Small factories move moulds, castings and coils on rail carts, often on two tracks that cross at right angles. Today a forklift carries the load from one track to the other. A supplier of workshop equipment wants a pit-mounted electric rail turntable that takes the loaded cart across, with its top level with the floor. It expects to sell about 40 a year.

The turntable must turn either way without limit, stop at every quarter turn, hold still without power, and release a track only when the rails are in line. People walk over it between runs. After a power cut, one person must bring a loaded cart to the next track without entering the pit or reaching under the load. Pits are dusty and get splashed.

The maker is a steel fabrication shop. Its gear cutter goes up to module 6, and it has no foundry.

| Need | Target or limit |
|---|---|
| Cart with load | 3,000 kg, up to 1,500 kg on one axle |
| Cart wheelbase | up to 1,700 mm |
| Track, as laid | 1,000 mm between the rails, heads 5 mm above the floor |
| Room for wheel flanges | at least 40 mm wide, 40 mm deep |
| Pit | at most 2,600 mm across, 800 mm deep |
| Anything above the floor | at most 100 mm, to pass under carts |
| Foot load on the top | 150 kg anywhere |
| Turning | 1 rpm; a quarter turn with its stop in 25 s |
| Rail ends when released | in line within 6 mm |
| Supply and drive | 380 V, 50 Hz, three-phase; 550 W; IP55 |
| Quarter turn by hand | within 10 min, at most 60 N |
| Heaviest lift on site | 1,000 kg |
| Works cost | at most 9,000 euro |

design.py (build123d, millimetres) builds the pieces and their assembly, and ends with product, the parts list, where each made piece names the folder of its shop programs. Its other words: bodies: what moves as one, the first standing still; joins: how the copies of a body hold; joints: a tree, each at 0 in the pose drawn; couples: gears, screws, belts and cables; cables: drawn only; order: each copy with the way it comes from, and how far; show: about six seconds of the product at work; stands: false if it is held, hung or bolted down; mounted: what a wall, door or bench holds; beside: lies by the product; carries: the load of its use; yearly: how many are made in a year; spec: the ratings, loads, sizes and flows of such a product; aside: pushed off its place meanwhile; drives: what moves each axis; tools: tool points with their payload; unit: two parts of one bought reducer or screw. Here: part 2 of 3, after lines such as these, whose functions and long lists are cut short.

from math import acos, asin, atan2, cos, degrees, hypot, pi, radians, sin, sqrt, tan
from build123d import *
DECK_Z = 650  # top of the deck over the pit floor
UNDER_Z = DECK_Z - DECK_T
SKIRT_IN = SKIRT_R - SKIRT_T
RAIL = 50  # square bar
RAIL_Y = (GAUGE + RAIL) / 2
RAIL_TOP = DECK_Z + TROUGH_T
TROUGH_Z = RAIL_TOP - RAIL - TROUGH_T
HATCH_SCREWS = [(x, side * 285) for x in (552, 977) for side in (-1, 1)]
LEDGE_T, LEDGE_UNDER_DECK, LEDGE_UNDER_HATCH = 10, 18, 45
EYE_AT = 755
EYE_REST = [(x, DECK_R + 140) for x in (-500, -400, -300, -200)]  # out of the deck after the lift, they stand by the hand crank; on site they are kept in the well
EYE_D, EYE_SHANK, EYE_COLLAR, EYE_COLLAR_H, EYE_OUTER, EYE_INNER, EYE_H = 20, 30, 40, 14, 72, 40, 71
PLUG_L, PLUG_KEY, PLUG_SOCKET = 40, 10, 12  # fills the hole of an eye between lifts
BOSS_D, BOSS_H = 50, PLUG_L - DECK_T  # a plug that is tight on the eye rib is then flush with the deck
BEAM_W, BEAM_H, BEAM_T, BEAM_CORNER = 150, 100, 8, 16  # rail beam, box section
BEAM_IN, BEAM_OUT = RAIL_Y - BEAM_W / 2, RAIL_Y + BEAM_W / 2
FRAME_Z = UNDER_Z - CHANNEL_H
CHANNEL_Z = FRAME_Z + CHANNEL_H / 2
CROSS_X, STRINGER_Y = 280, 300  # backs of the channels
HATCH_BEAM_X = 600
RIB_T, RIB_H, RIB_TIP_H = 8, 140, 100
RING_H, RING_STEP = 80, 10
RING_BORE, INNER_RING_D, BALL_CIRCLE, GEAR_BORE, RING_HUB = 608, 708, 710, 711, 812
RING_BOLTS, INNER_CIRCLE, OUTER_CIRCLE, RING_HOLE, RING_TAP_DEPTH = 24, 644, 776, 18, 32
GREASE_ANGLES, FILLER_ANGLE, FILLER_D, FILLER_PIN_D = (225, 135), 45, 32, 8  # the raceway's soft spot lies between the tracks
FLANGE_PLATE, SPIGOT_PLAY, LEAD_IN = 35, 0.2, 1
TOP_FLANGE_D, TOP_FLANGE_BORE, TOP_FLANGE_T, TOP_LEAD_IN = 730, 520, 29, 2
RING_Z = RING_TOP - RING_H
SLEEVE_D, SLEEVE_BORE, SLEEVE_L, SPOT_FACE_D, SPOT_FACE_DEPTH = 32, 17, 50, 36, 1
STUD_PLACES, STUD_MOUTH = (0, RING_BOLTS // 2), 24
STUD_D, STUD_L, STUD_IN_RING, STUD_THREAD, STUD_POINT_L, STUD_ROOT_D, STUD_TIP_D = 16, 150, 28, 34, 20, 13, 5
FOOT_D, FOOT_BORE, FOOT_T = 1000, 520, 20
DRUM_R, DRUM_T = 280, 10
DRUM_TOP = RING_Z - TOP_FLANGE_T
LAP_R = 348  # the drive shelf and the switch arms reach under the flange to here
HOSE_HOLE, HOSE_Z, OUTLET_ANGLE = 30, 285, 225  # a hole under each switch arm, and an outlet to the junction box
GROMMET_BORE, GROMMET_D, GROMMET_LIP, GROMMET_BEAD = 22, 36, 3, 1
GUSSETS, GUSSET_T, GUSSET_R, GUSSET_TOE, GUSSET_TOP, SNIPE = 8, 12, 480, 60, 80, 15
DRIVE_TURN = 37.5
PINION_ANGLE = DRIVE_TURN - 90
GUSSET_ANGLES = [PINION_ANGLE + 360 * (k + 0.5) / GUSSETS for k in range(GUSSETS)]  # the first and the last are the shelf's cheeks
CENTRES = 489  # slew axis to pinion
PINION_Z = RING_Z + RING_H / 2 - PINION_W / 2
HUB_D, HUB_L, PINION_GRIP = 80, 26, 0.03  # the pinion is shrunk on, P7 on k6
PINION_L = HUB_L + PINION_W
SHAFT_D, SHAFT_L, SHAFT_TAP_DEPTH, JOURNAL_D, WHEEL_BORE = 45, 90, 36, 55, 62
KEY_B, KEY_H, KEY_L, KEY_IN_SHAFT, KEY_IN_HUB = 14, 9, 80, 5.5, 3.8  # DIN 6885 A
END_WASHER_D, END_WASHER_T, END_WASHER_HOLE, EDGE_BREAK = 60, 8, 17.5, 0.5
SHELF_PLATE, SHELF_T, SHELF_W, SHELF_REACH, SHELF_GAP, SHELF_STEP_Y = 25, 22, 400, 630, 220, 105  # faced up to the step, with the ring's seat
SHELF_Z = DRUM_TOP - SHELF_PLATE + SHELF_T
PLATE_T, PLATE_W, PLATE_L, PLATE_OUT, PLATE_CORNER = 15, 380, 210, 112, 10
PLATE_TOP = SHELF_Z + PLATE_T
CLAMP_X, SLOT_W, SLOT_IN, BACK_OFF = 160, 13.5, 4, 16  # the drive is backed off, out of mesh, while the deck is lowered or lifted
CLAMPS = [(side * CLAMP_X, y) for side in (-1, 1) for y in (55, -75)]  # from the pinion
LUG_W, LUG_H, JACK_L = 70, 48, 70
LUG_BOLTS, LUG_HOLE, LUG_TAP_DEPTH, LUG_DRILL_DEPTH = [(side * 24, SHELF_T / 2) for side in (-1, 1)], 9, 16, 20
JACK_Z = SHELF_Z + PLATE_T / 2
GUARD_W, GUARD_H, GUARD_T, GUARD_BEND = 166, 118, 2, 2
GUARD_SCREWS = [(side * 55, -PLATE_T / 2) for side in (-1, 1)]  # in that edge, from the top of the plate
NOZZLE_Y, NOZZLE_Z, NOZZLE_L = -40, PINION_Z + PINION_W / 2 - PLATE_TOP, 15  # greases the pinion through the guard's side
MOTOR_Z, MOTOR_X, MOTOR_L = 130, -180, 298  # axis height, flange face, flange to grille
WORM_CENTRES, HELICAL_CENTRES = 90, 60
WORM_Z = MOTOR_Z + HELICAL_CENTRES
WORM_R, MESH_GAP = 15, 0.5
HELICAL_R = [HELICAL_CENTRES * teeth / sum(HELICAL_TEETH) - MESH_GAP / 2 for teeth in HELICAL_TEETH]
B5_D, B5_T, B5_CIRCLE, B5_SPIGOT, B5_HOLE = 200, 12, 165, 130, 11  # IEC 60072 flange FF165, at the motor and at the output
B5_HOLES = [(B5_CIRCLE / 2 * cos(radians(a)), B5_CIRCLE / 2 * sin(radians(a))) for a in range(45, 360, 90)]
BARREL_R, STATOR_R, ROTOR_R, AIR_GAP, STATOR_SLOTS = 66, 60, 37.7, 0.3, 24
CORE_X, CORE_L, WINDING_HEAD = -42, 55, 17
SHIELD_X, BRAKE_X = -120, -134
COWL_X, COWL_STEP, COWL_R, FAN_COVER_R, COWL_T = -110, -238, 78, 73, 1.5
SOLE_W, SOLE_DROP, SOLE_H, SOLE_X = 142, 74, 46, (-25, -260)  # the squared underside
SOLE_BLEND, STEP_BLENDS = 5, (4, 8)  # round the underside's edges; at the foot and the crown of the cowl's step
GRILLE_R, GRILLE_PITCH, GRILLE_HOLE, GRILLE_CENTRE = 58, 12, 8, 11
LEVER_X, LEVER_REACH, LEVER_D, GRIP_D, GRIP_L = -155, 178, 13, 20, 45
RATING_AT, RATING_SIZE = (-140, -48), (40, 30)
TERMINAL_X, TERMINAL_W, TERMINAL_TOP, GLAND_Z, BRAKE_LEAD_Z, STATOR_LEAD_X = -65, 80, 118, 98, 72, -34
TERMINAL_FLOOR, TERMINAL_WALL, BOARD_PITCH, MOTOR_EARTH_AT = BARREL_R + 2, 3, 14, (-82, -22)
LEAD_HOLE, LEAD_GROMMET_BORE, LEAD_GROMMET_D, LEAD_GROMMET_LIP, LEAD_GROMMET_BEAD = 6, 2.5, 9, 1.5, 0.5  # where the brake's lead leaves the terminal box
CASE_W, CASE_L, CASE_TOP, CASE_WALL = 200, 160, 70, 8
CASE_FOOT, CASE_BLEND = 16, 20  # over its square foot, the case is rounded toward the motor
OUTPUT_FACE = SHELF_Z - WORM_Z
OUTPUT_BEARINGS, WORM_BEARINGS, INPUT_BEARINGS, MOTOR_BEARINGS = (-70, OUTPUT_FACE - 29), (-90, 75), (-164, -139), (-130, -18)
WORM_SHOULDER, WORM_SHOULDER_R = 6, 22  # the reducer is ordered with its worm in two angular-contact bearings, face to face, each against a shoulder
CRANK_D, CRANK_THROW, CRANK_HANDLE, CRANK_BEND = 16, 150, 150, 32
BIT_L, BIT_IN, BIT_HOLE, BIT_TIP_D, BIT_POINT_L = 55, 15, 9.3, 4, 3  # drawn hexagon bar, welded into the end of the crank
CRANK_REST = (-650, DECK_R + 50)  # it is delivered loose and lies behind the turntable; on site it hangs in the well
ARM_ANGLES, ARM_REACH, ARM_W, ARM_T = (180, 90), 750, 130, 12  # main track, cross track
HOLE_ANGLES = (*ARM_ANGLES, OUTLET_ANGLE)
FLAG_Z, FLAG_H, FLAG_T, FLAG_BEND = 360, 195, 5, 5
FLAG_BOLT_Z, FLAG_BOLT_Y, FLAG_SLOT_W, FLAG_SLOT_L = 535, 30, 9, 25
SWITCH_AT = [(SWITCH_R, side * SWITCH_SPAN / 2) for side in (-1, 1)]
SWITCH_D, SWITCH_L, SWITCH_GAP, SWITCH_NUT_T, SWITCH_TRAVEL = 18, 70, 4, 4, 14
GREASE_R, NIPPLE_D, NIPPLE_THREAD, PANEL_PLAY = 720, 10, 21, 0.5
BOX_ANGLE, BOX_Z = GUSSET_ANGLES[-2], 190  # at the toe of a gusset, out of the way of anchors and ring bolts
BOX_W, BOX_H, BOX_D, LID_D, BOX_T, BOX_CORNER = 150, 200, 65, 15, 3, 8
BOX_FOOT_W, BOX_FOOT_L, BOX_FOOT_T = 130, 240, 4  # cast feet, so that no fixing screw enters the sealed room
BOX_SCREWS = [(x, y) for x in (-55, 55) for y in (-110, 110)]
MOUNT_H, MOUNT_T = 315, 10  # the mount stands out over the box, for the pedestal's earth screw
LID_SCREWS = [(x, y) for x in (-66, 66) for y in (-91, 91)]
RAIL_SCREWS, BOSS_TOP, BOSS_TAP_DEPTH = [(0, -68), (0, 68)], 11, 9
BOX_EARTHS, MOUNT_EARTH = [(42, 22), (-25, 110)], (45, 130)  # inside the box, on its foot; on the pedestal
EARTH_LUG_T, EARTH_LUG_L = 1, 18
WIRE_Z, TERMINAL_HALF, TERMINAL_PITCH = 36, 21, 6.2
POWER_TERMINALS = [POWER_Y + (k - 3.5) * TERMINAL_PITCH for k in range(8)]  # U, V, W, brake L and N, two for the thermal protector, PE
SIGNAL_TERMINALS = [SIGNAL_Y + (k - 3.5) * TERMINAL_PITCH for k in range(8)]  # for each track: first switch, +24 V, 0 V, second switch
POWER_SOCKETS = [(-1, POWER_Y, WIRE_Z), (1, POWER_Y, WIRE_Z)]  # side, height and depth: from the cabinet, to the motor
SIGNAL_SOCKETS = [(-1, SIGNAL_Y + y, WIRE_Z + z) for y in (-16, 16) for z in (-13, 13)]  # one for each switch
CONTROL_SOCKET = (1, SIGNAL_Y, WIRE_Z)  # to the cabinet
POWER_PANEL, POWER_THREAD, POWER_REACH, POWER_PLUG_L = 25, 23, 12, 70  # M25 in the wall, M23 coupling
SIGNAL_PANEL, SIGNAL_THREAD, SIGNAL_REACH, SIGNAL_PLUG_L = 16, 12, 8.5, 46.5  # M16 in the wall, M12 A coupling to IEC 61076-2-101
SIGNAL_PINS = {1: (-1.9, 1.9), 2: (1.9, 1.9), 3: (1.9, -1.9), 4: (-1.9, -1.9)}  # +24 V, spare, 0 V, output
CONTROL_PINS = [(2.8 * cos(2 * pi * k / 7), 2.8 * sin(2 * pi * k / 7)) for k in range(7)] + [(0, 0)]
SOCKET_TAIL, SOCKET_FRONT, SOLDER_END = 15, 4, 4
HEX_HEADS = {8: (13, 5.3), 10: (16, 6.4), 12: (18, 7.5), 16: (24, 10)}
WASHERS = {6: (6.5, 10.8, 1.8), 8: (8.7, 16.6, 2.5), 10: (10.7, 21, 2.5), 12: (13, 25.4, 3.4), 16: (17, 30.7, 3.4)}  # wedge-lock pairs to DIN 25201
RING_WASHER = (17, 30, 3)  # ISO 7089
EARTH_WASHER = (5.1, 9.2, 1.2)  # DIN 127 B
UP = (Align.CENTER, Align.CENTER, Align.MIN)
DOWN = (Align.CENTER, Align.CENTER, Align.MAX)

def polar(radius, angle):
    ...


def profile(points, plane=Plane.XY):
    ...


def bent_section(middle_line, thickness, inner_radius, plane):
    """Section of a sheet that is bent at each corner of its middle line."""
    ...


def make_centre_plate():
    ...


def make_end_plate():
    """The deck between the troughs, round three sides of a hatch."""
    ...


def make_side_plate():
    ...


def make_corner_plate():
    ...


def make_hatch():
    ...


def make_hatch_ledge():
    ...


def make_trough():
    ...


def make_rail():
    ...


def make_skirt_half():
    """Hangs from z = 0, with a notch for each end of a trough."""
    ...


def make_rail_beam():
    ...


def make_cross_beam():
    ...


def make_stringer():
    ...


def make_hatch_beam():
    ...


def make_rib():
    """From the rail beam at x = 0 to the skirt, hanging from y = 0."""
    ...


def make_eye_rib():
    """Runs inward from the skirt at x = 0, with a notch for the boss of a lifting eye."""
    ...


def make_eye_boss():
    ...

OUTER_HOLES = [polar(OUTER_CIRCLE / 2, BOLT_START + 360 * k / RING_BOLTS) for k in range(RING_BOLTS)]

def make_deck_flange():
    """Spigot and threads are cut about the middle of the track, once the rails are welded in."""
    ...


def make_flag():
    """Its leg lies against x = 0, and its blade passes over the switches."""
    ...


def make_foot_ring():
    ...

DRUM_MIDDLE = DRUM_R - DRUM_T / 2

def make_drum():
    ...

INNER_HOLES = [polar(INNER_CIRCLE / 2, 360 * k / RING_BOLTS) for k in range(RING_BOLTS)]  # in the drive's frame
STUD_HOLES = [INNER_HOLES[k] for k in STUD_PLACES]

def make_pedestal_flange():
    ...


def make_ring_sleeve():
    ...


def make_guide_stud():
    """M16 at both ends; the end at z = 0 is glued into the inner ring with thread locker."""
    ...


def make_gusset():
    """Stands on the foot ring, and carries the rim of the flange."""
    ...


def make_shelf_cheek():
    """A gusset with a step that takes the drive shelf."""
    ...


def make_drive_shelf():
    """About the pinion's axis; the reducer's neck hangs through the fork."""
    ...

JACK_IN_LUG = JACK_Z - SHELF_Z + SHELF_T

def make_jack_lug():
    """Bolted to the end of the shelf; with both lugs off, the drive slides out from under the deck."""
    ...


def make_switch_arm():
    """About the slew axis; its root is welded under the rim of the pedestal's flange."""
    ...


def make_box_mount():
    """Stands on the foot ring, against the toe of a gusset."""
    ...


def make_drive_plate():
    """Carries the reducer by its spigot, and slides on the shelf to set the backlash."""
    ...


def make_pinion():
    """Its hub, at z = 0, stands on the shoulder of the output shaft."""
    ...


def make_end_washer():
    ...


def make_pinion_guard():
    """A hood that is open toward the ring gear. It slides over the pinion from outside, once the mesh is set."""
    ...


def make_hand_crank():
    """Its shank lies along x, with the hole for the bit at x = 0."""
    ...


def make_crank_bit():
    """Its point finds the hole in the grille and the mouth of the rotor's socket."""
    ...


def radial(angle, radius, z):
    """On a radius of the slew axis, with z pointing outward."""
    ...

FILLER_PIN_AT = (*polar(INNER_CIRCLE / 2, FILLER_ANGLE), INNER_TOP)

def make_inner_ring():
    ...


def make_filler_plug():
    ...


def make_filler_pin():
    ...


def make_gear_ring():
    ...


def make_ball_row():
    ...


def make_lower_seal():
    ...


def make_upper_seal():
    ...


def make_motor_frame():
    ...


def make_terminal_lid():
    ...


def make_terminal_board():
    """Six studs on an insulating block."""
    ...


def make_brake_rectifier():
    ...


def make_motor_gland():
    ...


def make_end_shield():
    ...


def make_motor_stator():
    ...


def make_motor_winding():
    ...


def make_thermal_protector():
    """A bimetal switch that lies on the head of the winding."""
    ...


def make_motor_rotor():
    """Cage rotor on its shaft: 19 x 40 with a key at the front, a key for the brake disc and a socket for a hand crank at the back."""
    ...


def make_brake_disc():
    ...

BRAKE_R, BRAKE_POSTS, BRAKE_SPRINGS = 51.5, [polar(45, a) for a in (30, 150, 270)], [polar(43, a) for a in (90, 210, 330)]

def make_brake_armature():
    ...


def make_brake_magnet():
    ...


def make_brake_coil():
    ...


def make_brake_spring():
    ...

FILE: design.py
def make_brake_lever():
    """Hand release for work on the drive: a yoke on the brake's magnet, and a handle that stands out through the cowl."""
    with BuildPart() as lever:
        with BuildSketch(Plane.YZ):
            Circle(BRAKE_R + 5)
            Circle(BRAKE_R, mode=Mode.SUBTRACT)
            Rectangle(COWL_R, 2 * COWL_R, align=(Align.MIN, Align.CENTER), mode=Mode.SUBTRACT)
        extrude(amount=8, both=True)
        with BuildSketch() as handle:
            with BuildLine():
                Polyline((0, -BRAKE_R - 1), (LEVER_D / 2, -BRAKE_R - 1), (LEVER_D / 2, GRIP_L + 15 - LEVER_REACH), (GRIP_D / 2, GRIP_L - LEVER_REACH),
                         (GRIP_D / 2, -LEVER_REACH), (0, -LEVER_REACH), close=True)
            make_face()
            fillet(handle.vertices().group_by(Axis.Y)[0].sort_by(Axis.X)[-1], 4)
        revolve(axis=Axis.Y)
    return lever.part


def make_motor_fan():
    with BuildPart() as fan:
        revolve(profile([(0, 9.5), (0, 56), (-2, 56), (-2, 16), (-26, 16), (-26, 9.5)]), Axis.X)
        with BuildSketch(Plane.YZ):
            with PolarLocations(15, 9):
                Rectangle(47, 2, align=(Align.MIN, Align.CENTER))
        extrude(amount=-26)
    return fan.part


def cowl_body(inset):
    """The cowl's outside, or with an inset the room in it: brake housing, squared underside and fan cover."""
    with BuildPart() as body:
        with BuildSketch(Plane.YZ.offset(COWL_X)):
            with Locations((0, SOLE_H / 2 - SOLE_DROP)):
                RectangleRounded(SOLE_W - 2 * inset, SOLE_H - 2 * inset, SOLE_BLEND - inset)
        extrude(amount=SOLE_X[1] + inset - COWL_X)
        fillet(body.faces().sort_by(Axis.X)[0].edges(), SOLE_BLEND - 1 - inset)
        with BuildSketch() as section:
            with BuildLine():
                Polyline((COWL_X, 0), (COWL_X, COWL_R - inset), (COWL_STEP + 5 + inset, COWL_R - inset), (COWL_STEP + inset, FAN_COVER_R - inset),
                         (inset - MOTOR_L, FAN_COVER_R - inset), (inset - MOTOR_L, 0), close=True)
            make_face()
            fillet(section.vertices().group_by(Axis.X)[2], STEP_BLENDS[1] - inset)
            fillet(section.vertices().group_by(Axis.X)[1], STEP_BLENDS[0] + inset)
            fillet(section.vertices().group_by(Axis.X)[0].sort_by(Axis.Y)[-1], 8 - inset)
        revolve(axis=Axis.X)
    return body.part


def make_motor_cowl():
    outside, inside = cowl_body(0), cowl_body(COWL_T)
    grid = [(GRILLE_PITCH * cos(radians(30)) * column, GRILLE_PITCH * (row + column % 2 / 2)) for column in range(-6, 7) for row in range(-6, 7)]
    with BuildPart() as cowl:
        add(outside)
        add(inside, mode=Mode.SUBTRACT)
        with BuildSketch(Plane.YZ.offset(-MOTOR_L)):
            Circle(GRILLE_CENTRE / 2)
            with Locations([p for p in grid if 1.5 * GRILLE_PITCH < hypot(*p) < GRILLE_R + GRILLE_HOLE / 2]):
                RegularPolygon(GRILLE_HOLE / 2, 6, major_radius=False)
        extrude(amount=2 * COWL_T, mode=Mode.SUBTRACT)
        with BuildSketch(Plane.XZ):
            with Locations((LEVER_X - 4, 0)):
                SlotOverall(30, LEVER_D + 4)
        extrude(amount=2 * COWL_R, mode=Mode.SUBTRACT)
    return cowl.part


def make_rating_plate():
    with BuildPart() as plate:
        with BuildSketch(Plane.XZ):
            RectangleRounded(*RATING_SIZE, 2)
        extrude(amount=0.5)
    return plate.part


# ---------------------------------------------------------------- Reducer, bought: about its output axis, in the plane of the worm

def make_reducer_housing():
    worm_axis, input_axis = Pos(0, -WORM_CENTRES), Pos(0, -WORM_CENTRES, -HELICAL_CENTRES)
    case_h = CASE_TOP + HELICAL_CENTRES + CASE_W / 2
    case_at = (-WORM_CENTRES, CASE_TOP - case_h / 2)
    flange_holes = [(y - WORM_CENTRES, z - HELICAL_CENTRES) for y, z in B5_HOLES]
    with BuildPart() as housing:
        # gear case of the helical stage, which is also the oil sump
        with BuildSketch(Plane.YZ.offset(MOTOR_X)):
            with Locations(case_at):
                RectangleRounded(CASE_W, case_h, 6)
        extrude(amount=CASE_L)
        with BuildSketch(Plane.XY.offset(CASE_TOP)):
            with Locations((MOTOR_X, -WORM_CENTRES)):
                Rectangle(CASE_BLEND, CASE_W, align=(Align.MIN, Align.CENTER))
                RectangleRounded(CASE_L, CASE_W, CASE_BLEND, align=(Align.MIN, Align.CENTER), mode=Mode.SUBTRACT)
        extrude(amount=CASE_FOOT - case_h, mode=Mode.SUBTRACT)
        with BuildSketch(Plane.YZ.offset(MOTOR_X + B5_T)):
            with Locations(case_at):
                RectangleRounded(CASE_W - 2 * CASE_WALL, case_h - 2 * CASE_WALL, 6)
        extrude(amount=CASE_L - B5_T - CASE_WALL, mode=Mode.SUBTRACT)
        with BuildSketch(Plane.YZ.offset(MOTOR_X)):
            with Locations(flange_holes):
                Circle(11)
        extrude(amount=24)
        with BuildSketch(Plane.YZ.offset(MOTOR_X)):
            with Locations((-WORM_CENTRES, -HELICAL_CENTRES)):
                Circle(35)
        extrude(amount=56)
        # worm tunnel, wheel case, neck and output flange
        with BuildSketch(Plane.YZ.offset(WORM_BEARINGS[0] - WORM_SHOULDER)):
            with Locations((-WORM_CENTRES, 0)):
                Circle(36)
        extrude(amount=200)
        revolve(profile([(0, -78), (52, -78), (56, -50), (96, -42), (96, 42), (62, 56), (52, 76), (52, OUTPUT_FACE - B5_T), (B5_D / 2, OUTPUT_FACE - B5_T),
                         (B5_D / 2, OUTPUT_FACE), (B5_SPIGOT / 2, OUTPUT_FACE), (B5_SPIGOT / 2, OUTPUT_FACE + 6), (0, OUTPUT_FACE + 6)], Plane.XZ), Axis.Z)
        for angle in (0, 90, 270):
            extrude(profile([(50, 38), (94, 38), (94, OUTPUT_FACE - B5_T), (50, OUTPUT_FACE - B5_T)], Plane.XZ.rotated((0, 0, angle))), 4, both=True)
        with BuildSketch(Plane.XY.offset(CASE_TOP)):
            with Locations((MOTOR_X + 40, -WORM_CENTRES)):
                RegularPolygon(8.5, 6, major_radius=False)  # filler and breather
        extrude(amount=8)
        # rooms and bearing seats
        low, high = OUTPUT_BEARINGS
        revolve(profile([(0, low - 2), (41, low - 2), (41, low), (45, low), (45, -42), (87, -34), (87, 34), (54, 48), (41, 72), (41, high), (45, high), (45, high + 18),
                         (40, high + 18), (40, OUTPUT_FACE + 6), (0, OUTPUT_FACE + 6)], Plane.XZ), Axis.Z, mode=Mode.SUBTRACT)
        near, far = WORM_BEARINGS
        tunnel = [(near - WORM_SHOULDER, 0), (near - WORM_SHOULDER, WORM_SHOULDER_R), (near, WORM_SHOULDER_R), (near, 26),
                  (far + 15, 26), (far + 15, WORM_SHOULDER_R), (far + 19, WORM_SHOULDER_R), (far + 19, 0)]
        revolve(worm_axis * profile(tunnel), Axis.X.located(worm_axis), mode=Mode.SUBTRACT)
        bore = [(MOTOR_X, 0), (MOTOR_X, B5_SPIGOT / 2), (MOTOR_X + 4, B5_SPIGOT / 2), (MOTOR_X + 4, 23.5), (INPUT_BEARINGS[0], 23.5), (INPUT_BEARINGS[0], 27.5),
                (MOTOR_X + 56, 27.5), (MOTOR_X + 56, 0)]
        revolve(input_axis * profile(bore), Axis.X.located(input_axis), mode=Mode.SUBTRACT)
        with Locations(Plane.YZ.offset(MOTOR_X)):
            with Locations(flange_holes):
                Hole(10 / 2, 18)  # M10
        with Locations([(x, y, OUTPUT_FACE) for x, y in B5_HOLES]):
            Hole(10 / 2, B5_T)  # M10
    return housing.part


def make_input_shaft():
    """Hollow for the motor's shaft, with the helical pinion at its end."""
    with BuildPart() as shaft:
        revolve(profile([(4, 9.5), (4, 15), (56, 15), (56, HELICAL_R[0]), (82, HELICAL_R[0]), (82, 0), (42, 0), (42, 9.5)]), Axis.X)
        Box(2 * 42, 6, 12.3, align=UP, mode=Mode.SUBTRACT)
    return shaft.part


def make_worm_shaft():
    """The worm, with the helical wheel on its end."""
    near, far = WORM_BEARINGS
    with BuildPart() as shaft:
        revolve(profile([(near - 30, 0), (near - 30, HELICAL_R[1]), (near - 10, HELICAL_R[1]), (near - 10, 16), (near, 16), (near, 12.5), (near + 15, 12.5),
                         (near + 15, WORM_R), (far, WORM_R), (far, 12.5), (far + 15, 12.5), (far + 15, 0)]), Axis.X)
    return shaft.part


def make_worm_wheel():
    with BuildPart() as wheel:
        with BuildSketch(Plane.XZ):
            with BuildLine():
                Polyline((WHEEL_BORE / 2, -28), (43, -28), (43, -8), (62, -8), (62, -14), (80, -14), (80, 14), (62, 14), (62, 8), (43, 8), (43, 28), (WHEEL_BORE / 2, 28), close=True)
            make_face()
            with Locations((WORM_CENTRES, 0)):
                Circle(WORM_R + MESH_GAP, mode=Mode.SUBTRACT)
        revolve(axis=Axis.Z)
    return wheel.part


SHOULDER = PINION_Z - HUB_L - WORM_Z


def make_output_shaft():
    low, high = OUTPUT_BEARINGS
    end, journal, seat = SHOULDER + SHAFT_L, JOURNAL_D / 2, WHEEL_BORE / 2
    with BuildPart() as shaft:
        revolve(profile([(0, low), (journal, low), (journal, low + 18), (seat, low + 18), (seat, high), (journal, high), (journal, SHOULDER), (SHAFT_D / 2, SHOULDER),
                         (SHAFT_D / 2, end - LEAD_IN), (SHAFT_D / 2 - LEAD_IN, end), (0, end)], Plane.XZ), Axis.Z)
        with BuildSketch(Plane.YZ.offset(SHAFT_D / 2 - KEY_IN_SHAFT)):
            with Locations((0, SHOULDER + SHAFT_L / 2)):
                SlotOverall(KEY_L, KEY_B, rotation=90)
        extrude(amount=KEY_H, mode=Mode.SUBTRACT)
        with Locations((0, 0, end)):
            Hole(16 / 2, SHAFT_TAP_DEPTH)  # M16, DIN 332 D
    return shaft.part


def make_ball_bearing(bore, outside, width):
    inner, outer = bore / 2, outside / 2
    ring = (outer - inner) * 0.3
    with BuildPart() as bearing:
        Cylinder(outer, width, align=UP)
        Hole(inner)
        with BuildSketch(Plane.XZ):
            with Locations([((inner + outer) / 2, z) for z in (0, width)]):
                Rectangle(outer - inner - 2 * ring, 2)
        revolve(axis=Axis.Z, mode=Mode.SUBTRACT)
    return bearing.part


def make_shaft_seal(bore, outside, width):
    """Drawn unstrained: its lip is smaller than the shaft, and its rubber jacket larger than the seat."""
    inner, outer = bore / 2, outside / 2 + 0.2
    with BuildPart() as seal:
        revolve(profile([(outer, 0), (outer, width), (inner + 1, width), (inner - 1, 2), (inner + 2, 1), (inner + 3, width - 2), (outer - 2, width - 2), (outer - 2, 0)], Plane.XZ), Axis.Z)
    return seal.part


# ---------------------------------------------------------------- Electrics and grease lines, bought

def on_side(side, y, z):
    """On a side wall of the junction box, with z pointing out of it."""
    return Pos(side * BOX_W / 2, y, z) * Rot(0, side * 90, 0)


def box_shell(depth):
    with BuildPart() as shell:
        with BuildSketch():
            RectangleRounded(BOX_W, BOX_H, BOX_CORNER)
        extrude(amount=depth)
        with BuildSketch(Plane.XY.offset(BOX_T)):
            RectangleRounded(BOX_W - 2 * BOX_T, BOX_H - 2 * BOX_T, BOX_CORNER - BOX_T)
            with Locations(LID_SCREWS):
                Rectangle(14, 14, mode=Mode.SUBTRACT)
        extrude(amount=depth, mode=Mode.SUBTRACT)
    return shell.part


def make_junction_box():
    shell = box_shell(BOX_D)
    with BuildPart() as box:
        add(shell)
        with BuildSketch():
            RectangleRounded(BOX_FOOT_W, BOX_FOOT_L, BOX_CORNER)
            Rectangle(BOX_W, BOX_H - 2 * BOX_T, mode=Mode.SUBTRACT)
            with Locations(BOX_SCREWS):
                Circle(5.5 / 2, mode=Mode.SUBTRACT)
        extrude(amount=BOX_FOOT_T)
        with Locations(RAIL_SCREWS + BOX_EARTHS):
            Cylinder(6, BOSS_TOP, align=UP)
        for places, d in ((RAIL_SCREWS, 4), (BOX_EARTHS, 5)):
            with Locations([(x, y, BOSS_TOP) for x, y in places]):
                Hole(d / 2, BOSS_TAP_DEPTH)  # M4, M5
        with Locations([(x, y, BOX_D) for x, y in LID_SCREWS]):
            Hole(4 / 2, 14)  # M4
        for sockets, d in ((POWER_SOCKETS, POWER_PANEL), ([*SIGNAL_SOCKETS, CONTROL_SOCKET], SIGNAL_PANEL)):
            with Locations([on_side(*socket) for socket in sockets]):
                Hole(d / 2 + 0.1, BOX_T)
    return box.part


def make_box_lid():
    shell = box_shell(LID_D)
    with BuildPart() as lid:
        add(shell)
        with Locations(LID_SCREWS):
            Hole(4.5 / 2)
    return lid.part


def make_terminal_rail():
    """Sixteen feed-through terminals on a top-hat rail to EN 60715."""
    hat = [(-17.5, 7), (-13, 7), (-13, 0.5), (13, 0.5), (13, 7), (17.5, 7)]
    terminals = POWER_TERMINALS + SIGNAL_TERMINALS
    with BuildPart() as rail:
        extrude(bent_section(hat, 1, 0.8, Plane.XZ), RAIL_SCREWS[1][1] + 10, both=True)
        with Locations(RAIL_SCREWS):
            Hole(4.5 / 2)
        with Locations([(0, y, 7) for y in terminals]):
            Box(2 * TERMINAL_HALF, TERMINAL_PITCH - 0.2, 36, align=UP)
        with Locations([(x, y, 43) for y in terminals for x in (-9, 9)]):
            Hole(2, 5)
    return rail.part


def make_earth_lug():
    with BuildPart() as lug:
        with BuildSketch():
            Circle(5)
            Rectangle(4, EARTH_LUG_L, align=(Align.CENTER, Align.MAX))
            Circle(5.3 / 2, mode=Mode.SUBTRACT)
        extrude(amount=EARTH_LUG_T)
        with Locations((0, -EARTH_LUG_L, 0)):
            Box(5, 9, 5, align=(Align.CENTER, Align.MIN, Align.MIN))
    return lug.part


def make_power_socket():
    """Its flange lies on z = 0, and a key stands in its mouth."""
    mouth = SOCKET_FRONT + POWER_REACH
    with BuildPart() as socket:
        Cylinder(POWER_PANEL / 2, SOCKET_TAIL, align=DOWN)
        with BuildSketch():
            RegularPolygon(30 / 2, 6, major_radius=False)
        extrude(amount=SOCKET_FRONT)
        Cylinder(POWER_THREAD / 2, mouth, align=UP)
        with Locations((0, 0, mouth)):
            Hole(19 / 2, POWER_REACH)
        with Locations((19 / 2, 0, 0)):
            Box(2, 2, mouth, align=UP)
    return socket.part


def make_motor_plug():
    """The mouth of its coupling nut lies on z = 0; the slot takes the socket's key."""
    room = POWER_REACH + 0.5
    with BuildPart() as plug:
        revolve(profile([(0, 1), (9.3, 1), (9.3, room), (POWER_THREAD / 2, room), (POWER_THREAD / 2, 0), (14, 0), (14, 20), (13, 21), (13, POWER_PLUG_L - 14),
                         (8, POWER_PLUG_L), (0, POWER_PLUG_L)], Plane.XZ), Axis.Z)
        with Locations((19 / 2, 0, 0)):
            Box(2.4, 2.4, room, align=UP, mode=Mode.SUBTRACT)
    return plug.part


def make_power_cap():
    with BuildPart() as cap:
        Cylinder(14, POWER_REACH + 3, align=UP)
        chamfer(cap.edges().group_by(Axis.Z)[-1], 1)
        Cylinder(POWER_THREAD / 2, POWER_REACH, align=UP, mode=Mode.SUBTRACT)
    return cap.part


def make_signal_cap():
    with BuildPart() as cap:
        revolve(profile([(0, 0.5), (4.35, 0.5), (4.35, -SIGNAL_REACH), (SIGNAL_THREAD / 2, -SIGNAL_REACH), (SIGNAL_THREAD / 2, 0), (8, 0), (8, 5), (7, 6), (0, 6)], Plane.XZ), Axis.Z)
    return cap.part


def m12_socket(pins):
    """Its flange lies on z = 0; the insert has a keyway, and solder ends behind."""
    floor = SOCKET_FRONT - 9
    with BuildPart() as socket:
        revolve(profile([(0, -SOCKET_TAIL), (SIGNAL_PANEL / 2, -SOCKET_TAIL), (SIGNAL_PANEL / 2, 0), (10, 0), (10, SOCKET_FRONT), (SIGNAL_THREAD / 2, SOCKET_FRONT),
                         (SIGNAL_THREAD / 2, floor), (4.2, floor), (4.2, SOCKET_FRONT - 0.5), (0, SOCKET_FRONT - 0.5)], Plane.XZ), Axis.Z)
        with Locations((0, 4.2, floor)):
            Box(0.9, 0.7, 9, align=UP, mode=Mode.SUBTRACT)
        with Locations([(x, y, -SOCKET_TAIL) for x, y in pins]):
            Cylinder(0.7, SOLDER_END, align=DOWN)
    return socket.part


def make_signal_socket():
    return m12_socket(SIGNAL_PINS.values())


def make_control_socket():
    return m12_socket(CONTROL_PINS)


def make_switch_plug():
    """The shoulder of its ring lies on z = 0."""
    nut = SIGNAL_PLUG_L - 10
    with BuildPart() as plug:
        revolve(profile([(0, 0.5), (4.35, 0.5), (4.35, -SIGNAL_REACH), (SIGNAL_THREAD / 2, -SIGNAL_REACH), (SIGNAL_THREAD / 2, 0), (10, 0), (10, 5.5), (9.5, 5.5),
                         (9.5, nut), (8.7, nut), (8.7, SIGNAL_PLUG_L), (0, SIGNAL_PLUG_L)], Plane.XZ), Axis.Z)
        with Locations((0, 4.35, -SIGNAL_REACH)):
            Box(0.7, 0.5, SIGNAL_REACH + 1, align=UP)
    return plug.part


def make_switch():
    """Its sensing face lies on z = 0."""
    with BuildPart() as switch:
        Cylinder(SWITCH_D / 2, SWITCH_L - 10, align=DOWN)
        chamfer(switch.edges().filter_by(GeomType.CIRCLE), EDGE_BREAK)
        Cylinder(4.5, SWITCH_L, align=DOWN)
    return switch.part


NIPPLE_BLOCK, FITTING_L = 20, 24


def nipple_head(z):
    """Half the section of a DIN 71412 head that stands on z."""
    return [(2.4, z + 2), (2.4, z + 5), (3.25, z + 6.5), (3.25, z + 7.5), (2, z + 10), (0, z + 10)]


def make_grease_point():
    """Bulkhead elbow with a DIN 71412 head; it bears on the underside of the arm at z = 0."""
    with BuildPart() as point:
        Box(16, 16, NIPPLE_BLOCK, align=DOWN)
        revolve(profile([(0, 0), (NIPPLE_D / 2, 0), (NIPPLE_D / 2, NIPPLE_THREAD), *nipple_head(NIPPLE_THREAD)], Plane.XZ), Axis.Z)
        with BuildSketch(Plane.YZ):
            with Locations((0, -NIPPLE_BLOCK / 2)):
                Circle(5)
        extrude(amount=-FITTING_L)
    return point.part


def make_grease_nozzle():
    """Bulkhead nipple with a spout; its hexagon bears on the guard at z = 0."""
    with BuildPart() as nozzle:
        revolve(profile([(0, -NOZZLE_L), (3, -NOZZLE_L), (3, -9), (NIPPLE_D / 2, -9), (NIPPLE_D / 2, 5), *nipple_head(5)], Plane.XZ), Axis.Z)
        with BuildSketch():
            RegularPolygon(14 / 2, 6, major_radius=False)
        extrude(amount=5)
        Hole(1)
    return nozzle.part


def panel_grommet(bore_d, hole_d, panel, flange_d, lip, bead):
    bore, hole, wall = bore_d / 2, hole_d / 2, panel / 2
    with BuildPart() as grommet:
        revolve(profile([(bore, -wall - lip), (flange_d / 2, -wall - lip), (flange_d / 2, -wall), (hole, -wall), (hole, wall), (hole + bead, wall),
                         (hole - bead, wall + lip), (bore, wall + lip)], Plane.XZ), Axis.Z)
    return grommet.part


def make_hose_grommet():
    """A flange inside the drum, and a tapered bead that springs out beyond its wall."""
    return panel_grommet(GROMMET_BORE, HOSE_HOLE, DRUM_T, GROMMET_D, GROMMET_LIP, GROMMET_BEAD)


def make_lead_grommet():
    """Drawn unstrained: the brake's lead is thicker than its bore, and squeezes it against the hole."""
    return panel_grommet(LEAD_GROMMET_BORE, LEAD_HOLE, TERMINAL_WALL, LEAD_GROMMET_D, LEAD_GROMMET_LIP, LEAD_GROMMET_BEAD)


def make_hose_fitting():
    with BuildPart() as fitting:
        Cylinder(NIPPLE_D / 2, 8, align=DOWN)
        with BuildSketch():
            RegularPolygon(12 / 2, 6, major_radius=False)
        extrude(amount=7)
        Cylinder(5, FITTING_L, align=UP)
        Hole(2)
    return fitting.part


# ---------------------------------------------------------------- Standard parts

def make_lifting_eye():
    wire = (EYE_OUTER - EYE_INNER) / 2
    with BuildPart() as eye:
        Cylinder(EYE_D / 2, EYE_SHANK, align=DOWN)
        chamfer(eye.faces().sort_by(Axis.Z)[0].edges(), 1.5)
        Cylinder(EYE_COLLAR / 2, 0.45 * EYE_COLLAR_H, align=UP)
        with Locations((0, 0, 0.45 * EYE_COLLAR_H)):
            Cone(0.49 * EYE_COLLAR, 0.28 * wire, 0.55 * EYE_COLLAR_H, align=UP)
        with Locations(Location((0, 0, EYE_H - EYE_OUTER / 2), (90, 0, 0))):
            Torus(EYE_OUTER / 2 - wire / 2, wire / 2)
    return eye.part


def make_screw_plug():
    """ISO 4026 M20 x 40, with its socket at z = 0."""
    with BuildPart() as plug:
        Cylinder(EYE_D / 2, PLUG_L, align=DOWN)
        chamfer(plug.edges().filter_by(GeomType.CIRCLE), 1.5)
        with BuildSketch():
            RegularPolygon(PLUG_KEY / 2, 6, major_radius=False)
        extrude(amount=-PLUG_SOCKET, mode=Mode.SUBTRACT)
    return plug.part


def make_pinion_key():
    with BuildPart() as key:
        with BuildSketch():
            SlotOverall(KEY_L, KEY_B)
        extrude(amount=KEY_H)
        chamfer(key.faces().sort_by(Axis.Z)[0].edges() + key.faces().sort_by(Axis.Z)[-1].edges(), EDGE_BREAK)
    return key.part


def hexagon(across_flats, height):
    with BuildPart() as head:
        with BuildSketch():
            RegularPolygon(across_flats / 2, 6, major_radius=False)
        extrude(amount=height)
        flat, corner = across_flats / 2 - 0.01, across_flats * 0.58
        drop = min(0.8 * (corner - flat), height / 4)
        revolve(profile([(0, 0), (flat, 0), (corner, drop), (corner, height - drop), (flat, height), (0, height)], Plane.XZ), Axis.Z, mode=Mode.INTERSECT)
    return head.part


def make_bolt(d, length):
    head = hexagon(*HEX_HEADS[d])
    with BuildPart() as bolt:
        Cylinder(d / 2, length, align=DOWN)
        chamfer(bolt.edges().group_by(Axis.Z)[0], 0.6)
        add(head)
    return bolt.part


def make_nut(d, across_flats, height):
    blank = hexagon(across_flats, height)
    with BuildPart() as nut:
        add(blank)
        Hole(d / 2)
    return nut.part


def make_washer(bore, outside, thickness):
    with BuildPart() as washer:
        Cylinder(outside / 2, thickness, align=UP)
        Hole(bore / 2)
    return washer.part


def make_earth_washer():
    """A spring washer pressed flat, as it sits."""
    bore, outside, thickness = EARTH_WASHER
    with BuildPart() as washer:
        Cylinder(outside / 2, thickness, align=UP)
        Hole(bore / 2)
        Box(outside, thickness / 2, thickness, align=(Align.MIN, Align.CENTER, Align.MIN), mode=Mode.SUBTRACT)
    return washer.part


def make_socket_screw(d, length, head_d, key):
    with BuildPart() as screw:
        Cylinder(d / 2, length, align=DOWN)
        Cylinder(head_d / 2, d, align=UP)
        chamfer(screw.edges().group_by(Axis.Z)[0] + screw.edges().group_by(Axis.Z)[-1], d / 10)
        with BuildSketch(Plane.XY.offset(d)):
            RegularPolygon(key / 2, 6, major_radius=False)
        extrude(amount=-0.55 * d, mode=Mode.SUBTRACT)
    return screw.part


def make_hatch_screw():
    """ISO 7380 M10 x 20."""
    with BuildPart() as screw:
        with BuildSketch(Plane.XZ):
            with BuildLine():
                Polyline((3.7, 5.5), (0, 5.5), (0, -20), (4.4, -20), (5, -19.4), (5, 0), (8.75, 0), (8.75, 0.8))
                RadiusArc((8.75, 0.8), (3.7, 5.5), -9)
            make_face()
        revolve(axis=Axis.Z)
        with BuildSketch(Plane.XY.offset(5.5)):
            RegularPolygon(3, 6, major_radius=False)
        extrude(amount=-3.2, mode=Mode.SUBTRACT)
    return screw.part


# ---------------------------------------------------------------- Places

HALVES = [Rot(0, 0, a) for a in (0, 180)]
FLIP = Rot(180, 0, 0)
ALONG_X = Rot(0, 90, 0)
RING = Pos(0, 0, RING_Z)
DRIVE = Rot(0, 0, DRIVE_TURN) * Pos(0, -CENTRES)  # on the floor under the pinion
REDUCER = DRIVE * Pos(0, 0, WORM_Z)
OUTPUT = REDUCER * Rot(0, 0, -90)  # the key points away from the ring, and a tooth gap faces it
WORM = REDUCER * Pos(0, -WORM_CENTRES)
INPUT = WORM * Pos(0, 0, -HELICAL_CENTRES)
MOTOR = INPUT * Pos(MOTOR_X, 0)
BRAKE = MOTOR * Pos(BRAKE_X, 0)
ARMS = [Rot(0, 0, angle) * Pos(0, 0, DRUM_TOP) for angle in ARM_ANGLES]  # on their upper faces
SWITCHES = [(arm, at) for arm in ARMS for at in SWITCH_AT]
BOX = Rot(0, 0, BOX_ANGLE) * Pos(GUSSET_R + MOUNT_T, 0, BOX_Z) * Plane.YZ.location
GUSSET_PLACES = [Rot(0, 0, angle) * Pos(DRUM_R, GUSSET_T / 2, FOOT_T) * Rot(90, 0, 0) for angle in GUSSET_ANGLES]
TOP_FLANGE = Rot(0, 0, DRIVE_TURN) * Pos(0, 0, DRUM_TOP)
OUTER_SEATS = [Pos(x, y, RING_Z + RING_STEP) * FLIP for x, y in OUTER_HOLES]
SPOT_FACES = [TOP_FLANGE * Pos(x, y, SPOT_FACE_DEPTH) * FLIP for x, y in INNER_HOLES]
INNER_SEATS = [face * Pos(0, 0, SLEEVE_L) for face in SPOT_FACES]
ON_RING_WASHER = Pos(0, 0, RING_WASHER[2])
FLAG_SEATS = [half * Pos(HATCH_BEAM_X + FLAG_T, side * FLAG_BOLT_Y, FLAG_BOLT_Z) * ALONG_X for half in HALVES for side in (-1, 1)]
CLAMP_SEATS = [DRIVE * Pos(x, y, PLATE_TOP) for x, y in CLAMPS]
REDUCER_SEATS = [DRIVE * Pos(x, y, PLATE_TOP) for x, y in B5_HOLES]
END_SEAT = OUTPUT * Pos(0, 0, SHOULDER + PINION_L + END_WASHER_T)

EARTHS = [BOX * Pos(*BOX_EARTHS[0], BOSS_TOP), BOX * Pos(*BOX_EARTHS[1], BOSS_TOP) * Rot(0, 0, 90), BOX * Pos(MOUNT_EARTH) * Rot(0, 0, -90)]
LUGS = [DRIVE * Pos(side * CLAMP_X, CENTRES - SHELF_REACH, SHELF_Z - SHELF_T) * Rot(90, 0, 0) for side in (-1, 1)]
LUG_SEATS = [lug * Pos(x, y, PLATE_T) for lug in LUGS for x, y in LUG_BOLTS]
GUARD_SEATS = [DRIVE * Pos(x, -PLATE_OUT - GUARD_T, PLATE_TOP + z) * Rot(90, 0, 0) for x, z in GUARD_SCREWS]
NOZZLE = DRIVE * Pos(GUARD_W / 2, NOZZLE_Y, PLATE_TOP + NOZZLE_Z) * ALONG_X
FITTINGS = [RING * radial(angle, RING_BORE / 2 - 0.2, RING_H / 2) * FLIP for angle in GREASE_ANGLES]
SWITCH_FACE = FLAG_Z - SWITCH_GAP - DRUM_TOP
BOARD_AT, RECTIFIER_AT = (TERMINAL_X + 10, 0, TERMINAL_FLOOR), (TERMINAL_X - 18, 22, TERMINAL_FLOOR)
PHASE_STUDS = [(BOARD_AT[0] + BOARD_PITCH / 2, k * BOARD_PITCH) for k in (-1, 0, 1)]  # U, V, W: each takes a core and a lead of the winding, whose star point is made inside it
PROTECTOR = MOTOR * Pos(CORE_X + WINDING_HEAD, 0, ROTOR_R + 9) * ALONG_X
CRANK = Pos(*CRANK_REST, CRANK_D / 2)
GLAND = MOTOR * Pos(TERMINAL_X - TERMINAL_W / 2, 0, GLAND_Z) * Rot(0, -90, 0)


def standing(x, y, z, back):
    """A channel on edge whose flanges point along back."""
    return Plane((x, y, z), x_dir=(-back[1], back[0], 0), z_dir=(*back, 0)).location


def rib_place(x):
    return Plane((x - RIB_T / 2, BEAM_OUT, UNDER_Z), x_dir=(0, 1, 0), z_dir=(1, 0, 0)).location


def on_washer(seat, d):
    return seat * Pos(0, 0, WASHERS[d][2])


if __name__ == "__main__":
    gusset, cheek, lug = make_gusset(), make_shelf_cheek(), make_jack_lug()
    side_plate, corner_plate, hatch, ledge = make_side_plate(), make_corner_plate(), make_hatch(), make_hatch_ledge()
    end_plate, switch_arm, sleeve, stud = make_end_plate(), make_switch_arm(), make_ring_sleeve(), make_guide_stud()
    trough, rail, skirt, rail_beam = make_trough(), make_rail(), make_skirt_half(), make_rail_beam()
    cross_beam, hatch_beam, stringer = make_cross_beam(), make_hatch_beam(), make_stringer()
    rib, eye_rib, boss, eye, flag = make_rib(), make_eye_rib(), make_eye_boss(), make_lifting_eye(), make_flag()
    screw_plug = make_screw_plug()
    washer = {d: make_washer(*sizes) for d, sizes in WASHERS.items()}
    ring_washer, stud_nut, grommet = make_washer(*RING_WASHER), make_nut(STUD_D, 24, 14.8), make_hose_grommet()
    outer_bolt, inner_bolt, clamp_bolt, jack_screw = make_bolt(16, 90), make_bolt(16, 110), make_bolt(12, 35), make_bolt(12, JACK_L)
    reducer_bolt, motor_bolt, flag_bolt, hatch_screw = make_bolt(10, 30), make_bolt(10, 25), make_bolt(8, 16), make_hatch_screw()
    guard_screw, box_screw, earth_screw = make_socket_screw(6, 12, 10, 5), make_socket_screw(5, 12, 8.5, 4), make_socket_screw(5, 10, 8.5, 4)
    lug_bolt, earth_lug, earth_washer = make_bolt(8, 30), make_earth_lug(), make_earth_washer()
    lid_screw, rail_screw = make_socket_screw(4, 25, 7, 3), make_socket_screw(4, 8, 7, 3)
    jack_nut, switch_nut, nipple_nut = make_nut(12, 18, 10.8), make_nut(SWITCH_D, 24, SWITCH_NUT_T), make_nut(NIPPLE_D, 16, 5)
    power_nut, signal_nut = make_nut(POWER_PANEL, 30, 4), make_nut(SIGNAL_PANEL, 19, 3)
    power_socket, signal_socket, signal_plug = make_power_socket(), make_signal_socket(), make_switch_plug()
    switch, grease_point, fitting, brake_spring = make_switch(), make_grease_point(), make_hose_fitting(), make_brake_spring()
    motor_bearing, input_bearing = make_ball_bearing(20, 47, 14), make_ball_bearing(30, 55, 13)  # 6204, 6006
    worm_bearing, output_bearing = make_ball_bearing(25, 52, 15), make_ball_bearing(JOURNAL_D, 90, 18)  # 7205 B, 6011

    assembly = Compound(children=[
        Pos(0, 0, 0) * make_foot_ring(),  # Foot ring-1
        Pos(0, 0, FOOT_T) * make_drum(),  # Drum-1
        TOP_FLANGE * make_pedestal_flange(),  # Pedestal flange-1
        *[place * gusset for place in GUSSET_PLACES[1:-1]],  # Gusset
        *[GUSSET_PLACES[k] * cheek for k in (0, -1)],  # Shelf cheek
        DRIVE * Pos(0, 0, SHELF_Z - SHELF_T) * make_drive_shelf(),  # Drive shelf-1
        *[place * lug for place in LUGS],  # Jack lug
        *[seat * washer[8] for seat in LUG_SEATS],  # Lug washer
        *[on_washer(seat, 8) * lug_bolt for seat in LUG_SEATS],  # Lug bolt
        *[arm * Pos(0, 0, -ARM_T) * switch_arm for arm in ARMS],  # Switch arm
        BOX * Pos(0, FOOT_T - BOX_Z, -MOUNT_T) * make_box_mount(),  # Box mount-1

        RING * make_inner_ring(),  # Inner ring-1
        RING * make_gear_ring(),  # Gear ring-1
        RING * Pos(0, 0, RING_H / 2) * make_ball_row(),  # Ball row-1
        RING * make_lower_seal(),  # Lower ring seal-1
        RING * make_upper_seal(),  # Upper ring seal-1
        RING * make_filler_plug(),  # Filler plug-1
        RING * Pos(FILLER_PIN_AT) * make_filler_pin(),  # Filler pin-1
        *[seat * ring_washer for seat in OUTER_SEATS + INNER_SEATS],  # Ring washer
        *[seat * ON_RING_WASHER * outer_bolt for seat in OUTER_SEATS],  # Outer ring bolt
        *[face * sleeve for face in SPOT_FACES],  # Ring sleeve
        *[seat * ON_RING_WASHER * inner_bolt for k, seat in enumerate(INNER_SEATS) if k not in STUD_PLACES],  # Inner ring bolt
        *[TOP_FLANGE * Pos(x, y, TOP_FLANGE_T + STUD_IN_RING) * FLIP * stud for x, y in STUD_HOLES],  # Guide stud
        *[INNER_SEATS[k] * ON_RING_WASHER * stud_nut for k in STUD_PLACES],  # Stud nut

        Pos(0, 0, UNDER_Z) * make_centre_plate(),  # Centre plate-1
        *[half * Pos(0, 0, UNDER_Z) * end_plate for half in HALVES],  # End plate
        *[half * Pos(0, 0, UNDER_Z) * side_plate for half in HALVES],  # Side plate
        *[half * Pos(0, 0, UNDER_Z) * corner_plate for half in HALVES],  # Corner plate
        *[half * Pos(0, RAIL_Y, TROUGH_Z) * trough for half in HALVES],  # Trough
        *[half * Pos(0, RAIL_Y, RAIL_TOP - RAIL / 2) * rail for half in HALVES],  # Rail
        *[half * Pos(0, 0, UNDER_Z) * skirt for half in HALVES],  # Skirt half
        *[half * Pos(0, RAIL_Y, TROUGH_Z - BEAM_H / 2) * rail_beam for half in HALVES],  # Rail beam
        *[half * standing(CROSS_X, 0, CHANNEL_Z, (1, 0)) * cross_beam for half in HALVES],  # Cross beam
        *[half * standing(HATCH_BEAM_X, 0, CHANNEL_Z, (-1, 0)) * hatch_beam for half in HALVES],  # Hatch beam
        *[half * standing(0, STRINGER_Y, CHANNEL_Z, (0, 1)) * stringer for half in HALVES],  # Stringer
        *[half * rib_place(side * CROSS_X) * rib for half in HALVES for side in (-1, 1)],  # Rib
        *[half * Rot(0, 0, -side * 45) * Pos(RIB_T / 2, SKIRT_IN, UNDER_Z) * Rot(0, 0, -90) * Rot(90, 0, 0) * eye_rib for half in HALVES for side in (-1, 1)],  # Eye rib
        *[half * Pos(side * EYE_AT, EYE_AT, UNDER_Z - BOSS_H) * boss for half in HALVES for side in (-1, 1)],  # Eye boss
        *[half * Pos(0, 0, UNDER_Z - LEDGE_T) * ledge for half in HALVES],  # Hatch ledge
        Pos(0, 0, FRAME_Z) * FLIP * make_deck_flange(),  # Deck flange-1
        *[half * Pos(0, 0, UNDER_Z) * hatch for half in HALVES],  # Hatch
        *[half * Pos(x, y, DECK_Z) * hatch_screw for half in HALVES for x, y in HATCH_SCREWS],  # Hatch screw
        *[half * Pos(side * EYE_AT, EYE_AT, DECK_Z) * screw_plug for half in HALVES for side in (-1, 1)],  # Screw plug
        *[Pos(x, y, EYE_SHANK) * eye for x, y in EYE_REST],  # Lifting eye
        *[half * Pos(HATCH_BEAM_X, 0, FLAG_Z) * flag for half in HALVES],  # Flag
        *[seat * washer[8] for seat in FLAG_SEATS],  # Flag washer
        *[on_washer(seat, 8) * flag_bolt for seat in FLAG_SEATS],  # Flag bolt

        MOTOR * make_motor_frame(),  # Motor frame-1
        MOTOR * make_motor_stator(),  # Motor stator-1
        MOTOR * make_motor_winding(),  # Motor winding-1
        PROTECTOR * make_thermal_protector(),  # Thermal protector-1
        MOTOR * make_motor_rotor(),  # Motor rotor-1
        MOTOR * make_end_shield(),  # End shield-1
        *[MOTOR * Pos(x, 0) * ALONG_X * motor_bearing for x in MOTOR_BEARINGS],  # Motor bearing
        BRAKE * make_brake_disc(),  # Brake disc-1
        BRAKE * make_brake_armature(),  # Brake armature-1
        BRAKE * make_brake_magnet(),  # Brake magnet-1
        BRAKE * make_brake_coil(),  # Brake coil-1
        *[BRAKE * Pos(-33, y, z) * ALONG_X * brake_spring for y, z in BRAKE_SPRINGS],  # Brake spring
        MOTOR * Pos(LEVER_X, 0) * make_brake_lever(),  # Brake lever-1
        MOTOR * Pos(42 - MOTOR_L, 0) * make_motor_fan(),  # Motor fan-1
        MOTOR * make_motor_cowl(),  # Motor cowl-1
        MOTOR * Pos(RATING_AT[0], -SOLE_W / 2, RATING_AT[1]) * make_rating_plate(),  # Rating plate-1
        MOTOR * Pos(TERMINAL_X, 0, TERMINAL_TOP) * make_terminal_lid(),  # Terminal lid-1
        MOTOR * Pos(BOARD_AT) * make_terminal_board(),  # Terminal board-1
        MOTOR * Pos(RECTIFIER_AT) * make_brake_rectifier(),  # Brake rectifier-1
        GLAND * make_motor_gland(),  # Motor gland-1
        MOTOR * Pos(TERMINAL_X - (TERMINAL_W - TERMINAL_WALL) / 2, 0, BRAKE_LEAD_Z) * ALONG_X * make_lead_grommet(),  # Lead grommet-1
        *[MOTOR * Pos(-B5_T, y, z) * Rot(0, -90, 0) * motor_bolt for y, z in B5_HOLES],  # Motor bolt
        REDUCER * make_reducer_housing(),  # Reducer housing-1
        MOTOR * make_input_shaft(),  # Input shaft-1
        WORM * make_worm_shaft(),  # Worm shaft-1
        OUTPUT * make_worm_wheel(),  # Worm wheel-1
        OUTPUT * make_output_shaft(),  # Output shaft-1
        *[INPUT * Pos(x, 0) * ALONG_X * input_bearing for x in INPUT_BEARINGS],  # Input bearing
        *[WORM * Pos(x, 0) * ALONG_X * worm_bearing for x in WORM_BEARINGS],  # Worm bearing
        *[REDUCER * Pos(0, 0, z) * output_bearing for z in OUTPUT_BEARINGS],  # Output bearing
        INPUT * Pos(INPUT_BEARINGS[0] - 3, 0) * Rot(0, -90, 0) * make_shaft_seal(30, 47, 7),  # Input seal-1
        REDUCER * Pos(0, 0, OUTPUT_FACE - 4) * make_shaft_seal(JOURNAL_D, 80, 10),  # Output seal-1

        DRIVE * Pos(0, 0, SHELF_Z) * make_drive_plate(),  # Drive plate-1
        *[seat * washer[10] for seat in REDUCER_SEATS],  # Reducer washer
        *[on_washer(seat, 10) * reducer_bolt for seat in REDUCER_SEATS],  # Reducer bolt
        OUTPUT * Pos(SHAFT_D / 2 - KEY_IN_SHAFT, 0, SHOULDER + SHAFT_L / 2) * ALONG_X * make_pinion_key(),  # Pinion key-1
        OUTPUT * Pos(0, 0, SHOULDER) * make_pinion(),  # Pinion-1
        OUTPUT * Pos(0, 0, SHOULDER + PINION_L) * make_end_washer(),  # End washer-1
        END_SEAT * washer[16],  # End lock washer-1
        on_washer(END_SEAT, 16) * make_bolt(16, 40),  # End bolt-1
        *[seat * washer[12] for seat in CLAMP_SEATS],  # Clamp washer
        *[on_washer(seat, 12) * clamp_bolt for seat in CLAMP_SEATS],  # Clamp bolt
        *[place * Pos(0, JACK_IN_LUG, PLATE_T) * jack_nut for place in LUGS],  # Jack nut
        *[DRIVE * Pos(side * CLAMP_X, -PLATE_OUT - JACK_L, JACK_Z) * Rot(90, 0, 0) * jack_screw for side in (-1, 1)],  # Jack screw
        DRIVE * Pos(0, 0, PLATE_TOP) * make_pinion_guard(),  # Pinion guard-1
        *[seat * washer[6] for seat in GUARD_SEATS],  # Guard washer
        *[on_washer(seat, 6) * guard_screw for seat in GUARD_SEATS],  # Guard screw
        CRANK * make_hand_crank(),  # Hand crank-1
        CRANK * Pos(BIT_IN, 0) * Rot(0, -90, 0) * make_crank_bit(),  # Crank bit-1

        *[arm * Pos(*at, SWITCH_FACE) * switch for arm, at in SWITCHES],  # Position switch
        *[arm * Pos(*at, z) * switch_nut for z in (0, -ARM_T - SWITCH_NUT_T) for arm, at in SWITCHES],  # Switch nut
        *[arm * Pos(GREASE_R, 0, -ARM_T) * grease_point for arm in ARMS],  # Grease point
        *[arm * Pos(GREASE_R, 0) * nipple_nut for arm in ARMS],  # Grease point nut
        NOZZLE * make_grease_nozzle(),  # Grease nozzle-1
        NOZZLE * Pos(0, 0, -GUARD_T) * FLIP * nipple_nut,  # Nozzle nut-1
        *[place * fitting for place in FITTINGS],  # Hose fitting
        *[radial(angle, DRUM_MIDDLE, HOSE_Z) * grommet for angle in HOLE_ANGLES],  # Hose grommet
        BOX * make_junction_box(),  # Junction box-1
        BOX * Pos(0, 0, BOX_D + LID_D) * FLIP * make_box_lid(),  # Box lid-1
        *[BOX * Pos(x, y, BOX_FOOT_T) * box_screw for x, y in BOX_SCREWS],  # Box screw
        *[place * earth_lug for place in EARTHS],  # Earth lug
        *[place * Pos(0, 0, EARTH_LUG_T) * earth_washer for place in EARTHS],  # Earth lock washer
        *[place * Pos(0, 0, EARTH_LUG_T + EARTH_WASHER[2]) * earth_screw for place in EARTHS],  # Earth screw
        *[BOX * Pos(x, y, BOX_D + LID_D) * lid_screw for x, y in LID_SCREWS],  # Lid screw
        BOX * Pos(0, 0, BOSS_TOP) * make_terminal_rail(),  # Terminal rail-1
        *[BOX * Pos(x, y, BOSS_TOP + 1) * rail_screw for x, y in RAIL_SCREWS],  # Terminal screw
        *[BOX * on_side(*at) * power_socket for at in POWER_SOCKETS],  # Power socket
        *[BOX * on_side(*at) * Pos(0, 0, -BOX_T) * FLIP * power_nut for at in POWER_SOCKETS],  # Power socket nut
        *[BOX * on_side(*at) * signal_socket for at in SIGNAL_SOCKETS],  # Signal socket
        *[BOX * on_side(*at) * Pos(0, 0, -BOX_T) * FLIP * signal_nut for at in SIGNAL_SOCKETS],  # Signal socket nut
        BOX * on_side(*CONTROL_SOCKET) * make_control_socket(),  # Control socket-1
        BOX * on_side(*CONTROL_SOCKET) * Pos(0, 0, -BOX_T) * FLIP * signal_nut,  # Control socket nut-1
        BOX * on_side(*POWER_SOCKETS[1]) * Pos(0, 0, SOCKET_FRONT) * make_motor_plug(),  # Motor plug-1
        *[BOX * on_side(*at) * Pos(0, 0, SOCKET_FRONT) * signal_plug for at in SIGNAL_SOCKETS],  # Switch plug
        BOX * on_side(*POWER_SOCKETS[0]) * Pos(0, 0, SOCKET_FRONT) * make_power_cap(),  # Power cap-1
        BOX * on_side(*CONTROL_SOCKET) * Pos(0, 0, SOCKET_FRONT) * make_signal_cap(),  # Signal cap-1
    ])


# ---------------------------------------------------------------- Product

YELLOW, GREY, BLUE = "#f0b000 paint", "dark grey paint", "#0a4c9e paint"
SLEWING_RING = "four-point ball slewing ring bearing 011.30.710, external gear m6 z139 with its high point marked, pilots 608 H8 and 711 H8, 42CrMo4, sealed"
GEARMOTOR = "helical-worm reducer 230:1, backlash to 15 arcmin, shaft 45 x 90, with IEC 80 B5 brake motor 380 V 0.55 kW 1400 rpm, brake 4 N m, thermal protector 150 C, IP55"
ENCLOSURE = "die-cast aluminium junction box 200 x 150 x 80 with feet and gasket, IP65"


def copies(name, count=1, first=1):
    return [f"{name}-{k}" for k in range(first, first + count)]


def spot(place, *point):
    return [round(v, 3) for v in (place * Pos(*point)).position]


def way(place, *direction):
    return [round(v, 5) for v in (place * Pos(*direction)).position - place.position]


def through(place, point, direction):
    return ["base", spot(place, *point), way(place, *direction)]


def thread(male, d, pitch, start, end):
    return {"male": male, "d": d, "pitch": pitch, "from": list(start), "to": list(end)}


def made(name, finish, material="mild steel S235"):
    return {name: {"folder": name.lower().replace(" ", "_"), "material": material, "finish": finish}}


def bought(name, material, finish, grams, *threads):
    return {"bought": name, "material": material, "finish": finish, "grams": grams, **({"threads": list(threads)} if threads else {})}


def step(names, direction, travel):
    return {"put": names, "from": list(direction), "travel": travel}


def ring_bolt_steps(k):
    """Sleeve, washer and bolt come in between two gussets and go up into the flange; behind the drive they come in along a cheek."""
    pitch, bay = 360 / RING_BOLTS, 360 / GUSSETS
    angle = DRIVE_TURN + k * pitch
    lane = heading = PINION_ANGLE + bay * (round((angle - PINION_ANGLE) / bay) % GUSSETS)
    if lane == PINION_ANGLE:
        lane, heading = lane + pitch, heading + bay / 2
    across = [end - start for start, end in zip(polar(INNER_CIRCLE / 2, angle), polar(LAP_R, lane))]
    studs = sum(place <= k for place in STUD_PLACES)
    names = [f"Ring sleeve-{k + 1}", f"Ring washer-{RING_BOLTS + k + 1}", f"Stud nut-{studs}" if k in STUD_PLACES else f"Inner ring bolt-{k + 1 - studs}"]
    return [{"put": [name], "path": [[0, 0, -160], [*across, 0], [*polar(250, heading), 0]]} for name in names]


def welds(first, second):
    """MAG welds between the copies of two lists, pair by pair."""
    return [[a, b, "weld"] for a, b in zip(first * len(second) if len(first) == 1 else first, second)]


def twice(names):
    return [name for name in names for _ in range(2)]


RING_PARTS = ["Inner ring-1", "Gear ring-1", "Ball row-1", "Lower ring seal-1", "Upper ring seal-1", "Filler plug-1", "Filler pin-1"]
ROTOR = ["Motor rotor-1", "Brake disc-1", "Motor fan-1", "Input shaft-1"]
GEARMOTOR_PARTS = [
    "Reducer housing-1", "Worm shaft-1", "Worm wheel-1", "Output shaft-1", "Input seal-1", "Output seal-1", *copies("Input bearing", 2), *copies("Worm bearing", 2),
    *copies("Output bearing", 2), "Motor frame-1", "Motor stator-1", "Motor winding-1", "Thermal protector-1", "End shield-1", *copies("Motor bearing", 2), "Brake armature-1",
    "Brake magnet-1", "Brake coil-1", *copies("Brake spring", 3), "Brake lever-1", "Motor cowl-1", "Rating plate-1", "Terminal lid-1", "Terminal board-1",
    "Brake rectifier-1", "Motor gland-1", "Lead grommet-1", *copies("Motor bolt", 4), *ROTOR]
DECK_PARTS = [
    "Centre plate-1", "Deck flange-1", "Gear ring-1", "Upper ring seal-1",
    *[copy for name in ("End plate", "Side plate", "Corner plate", "Trough", "Rail", "Skirt half", "Rail beam", "Cross beam", "Hatch beam", "Stringer", "Hatch ledge", "Hatch", "Flag")
      for copy in copies(name, 2)],
    *[copy for name in ("Rib", "Eye rib", "Eye boss", "Screw plug", "Flag washer", "Flag bolt") for copy in copies(name, 4)],
    *copies("Hatch screw", 8), *copies("Ring washer", RING_BOLTS), *copies("Outer ring bolt", RING_BOLTS)]
SLIDING_PARTS = [  # all that moves with the drive plate while the guard is off
    *GEARMOTOR_PARTS, "Drive plate-1", "Pinion key-1", "Pinion-1", "End washer-1", "End lock washer-1", "End bolt-1", *copies("Reducer washer", 4), *copies("Reducer bolt", 4)]
EYE_PLATES = ["Side plate-1", "Corner plate-1", "Side plate-2", "Corner plate-2"]
ABOVE, BELOW = (0, 0, 1), (0, 0, -1)
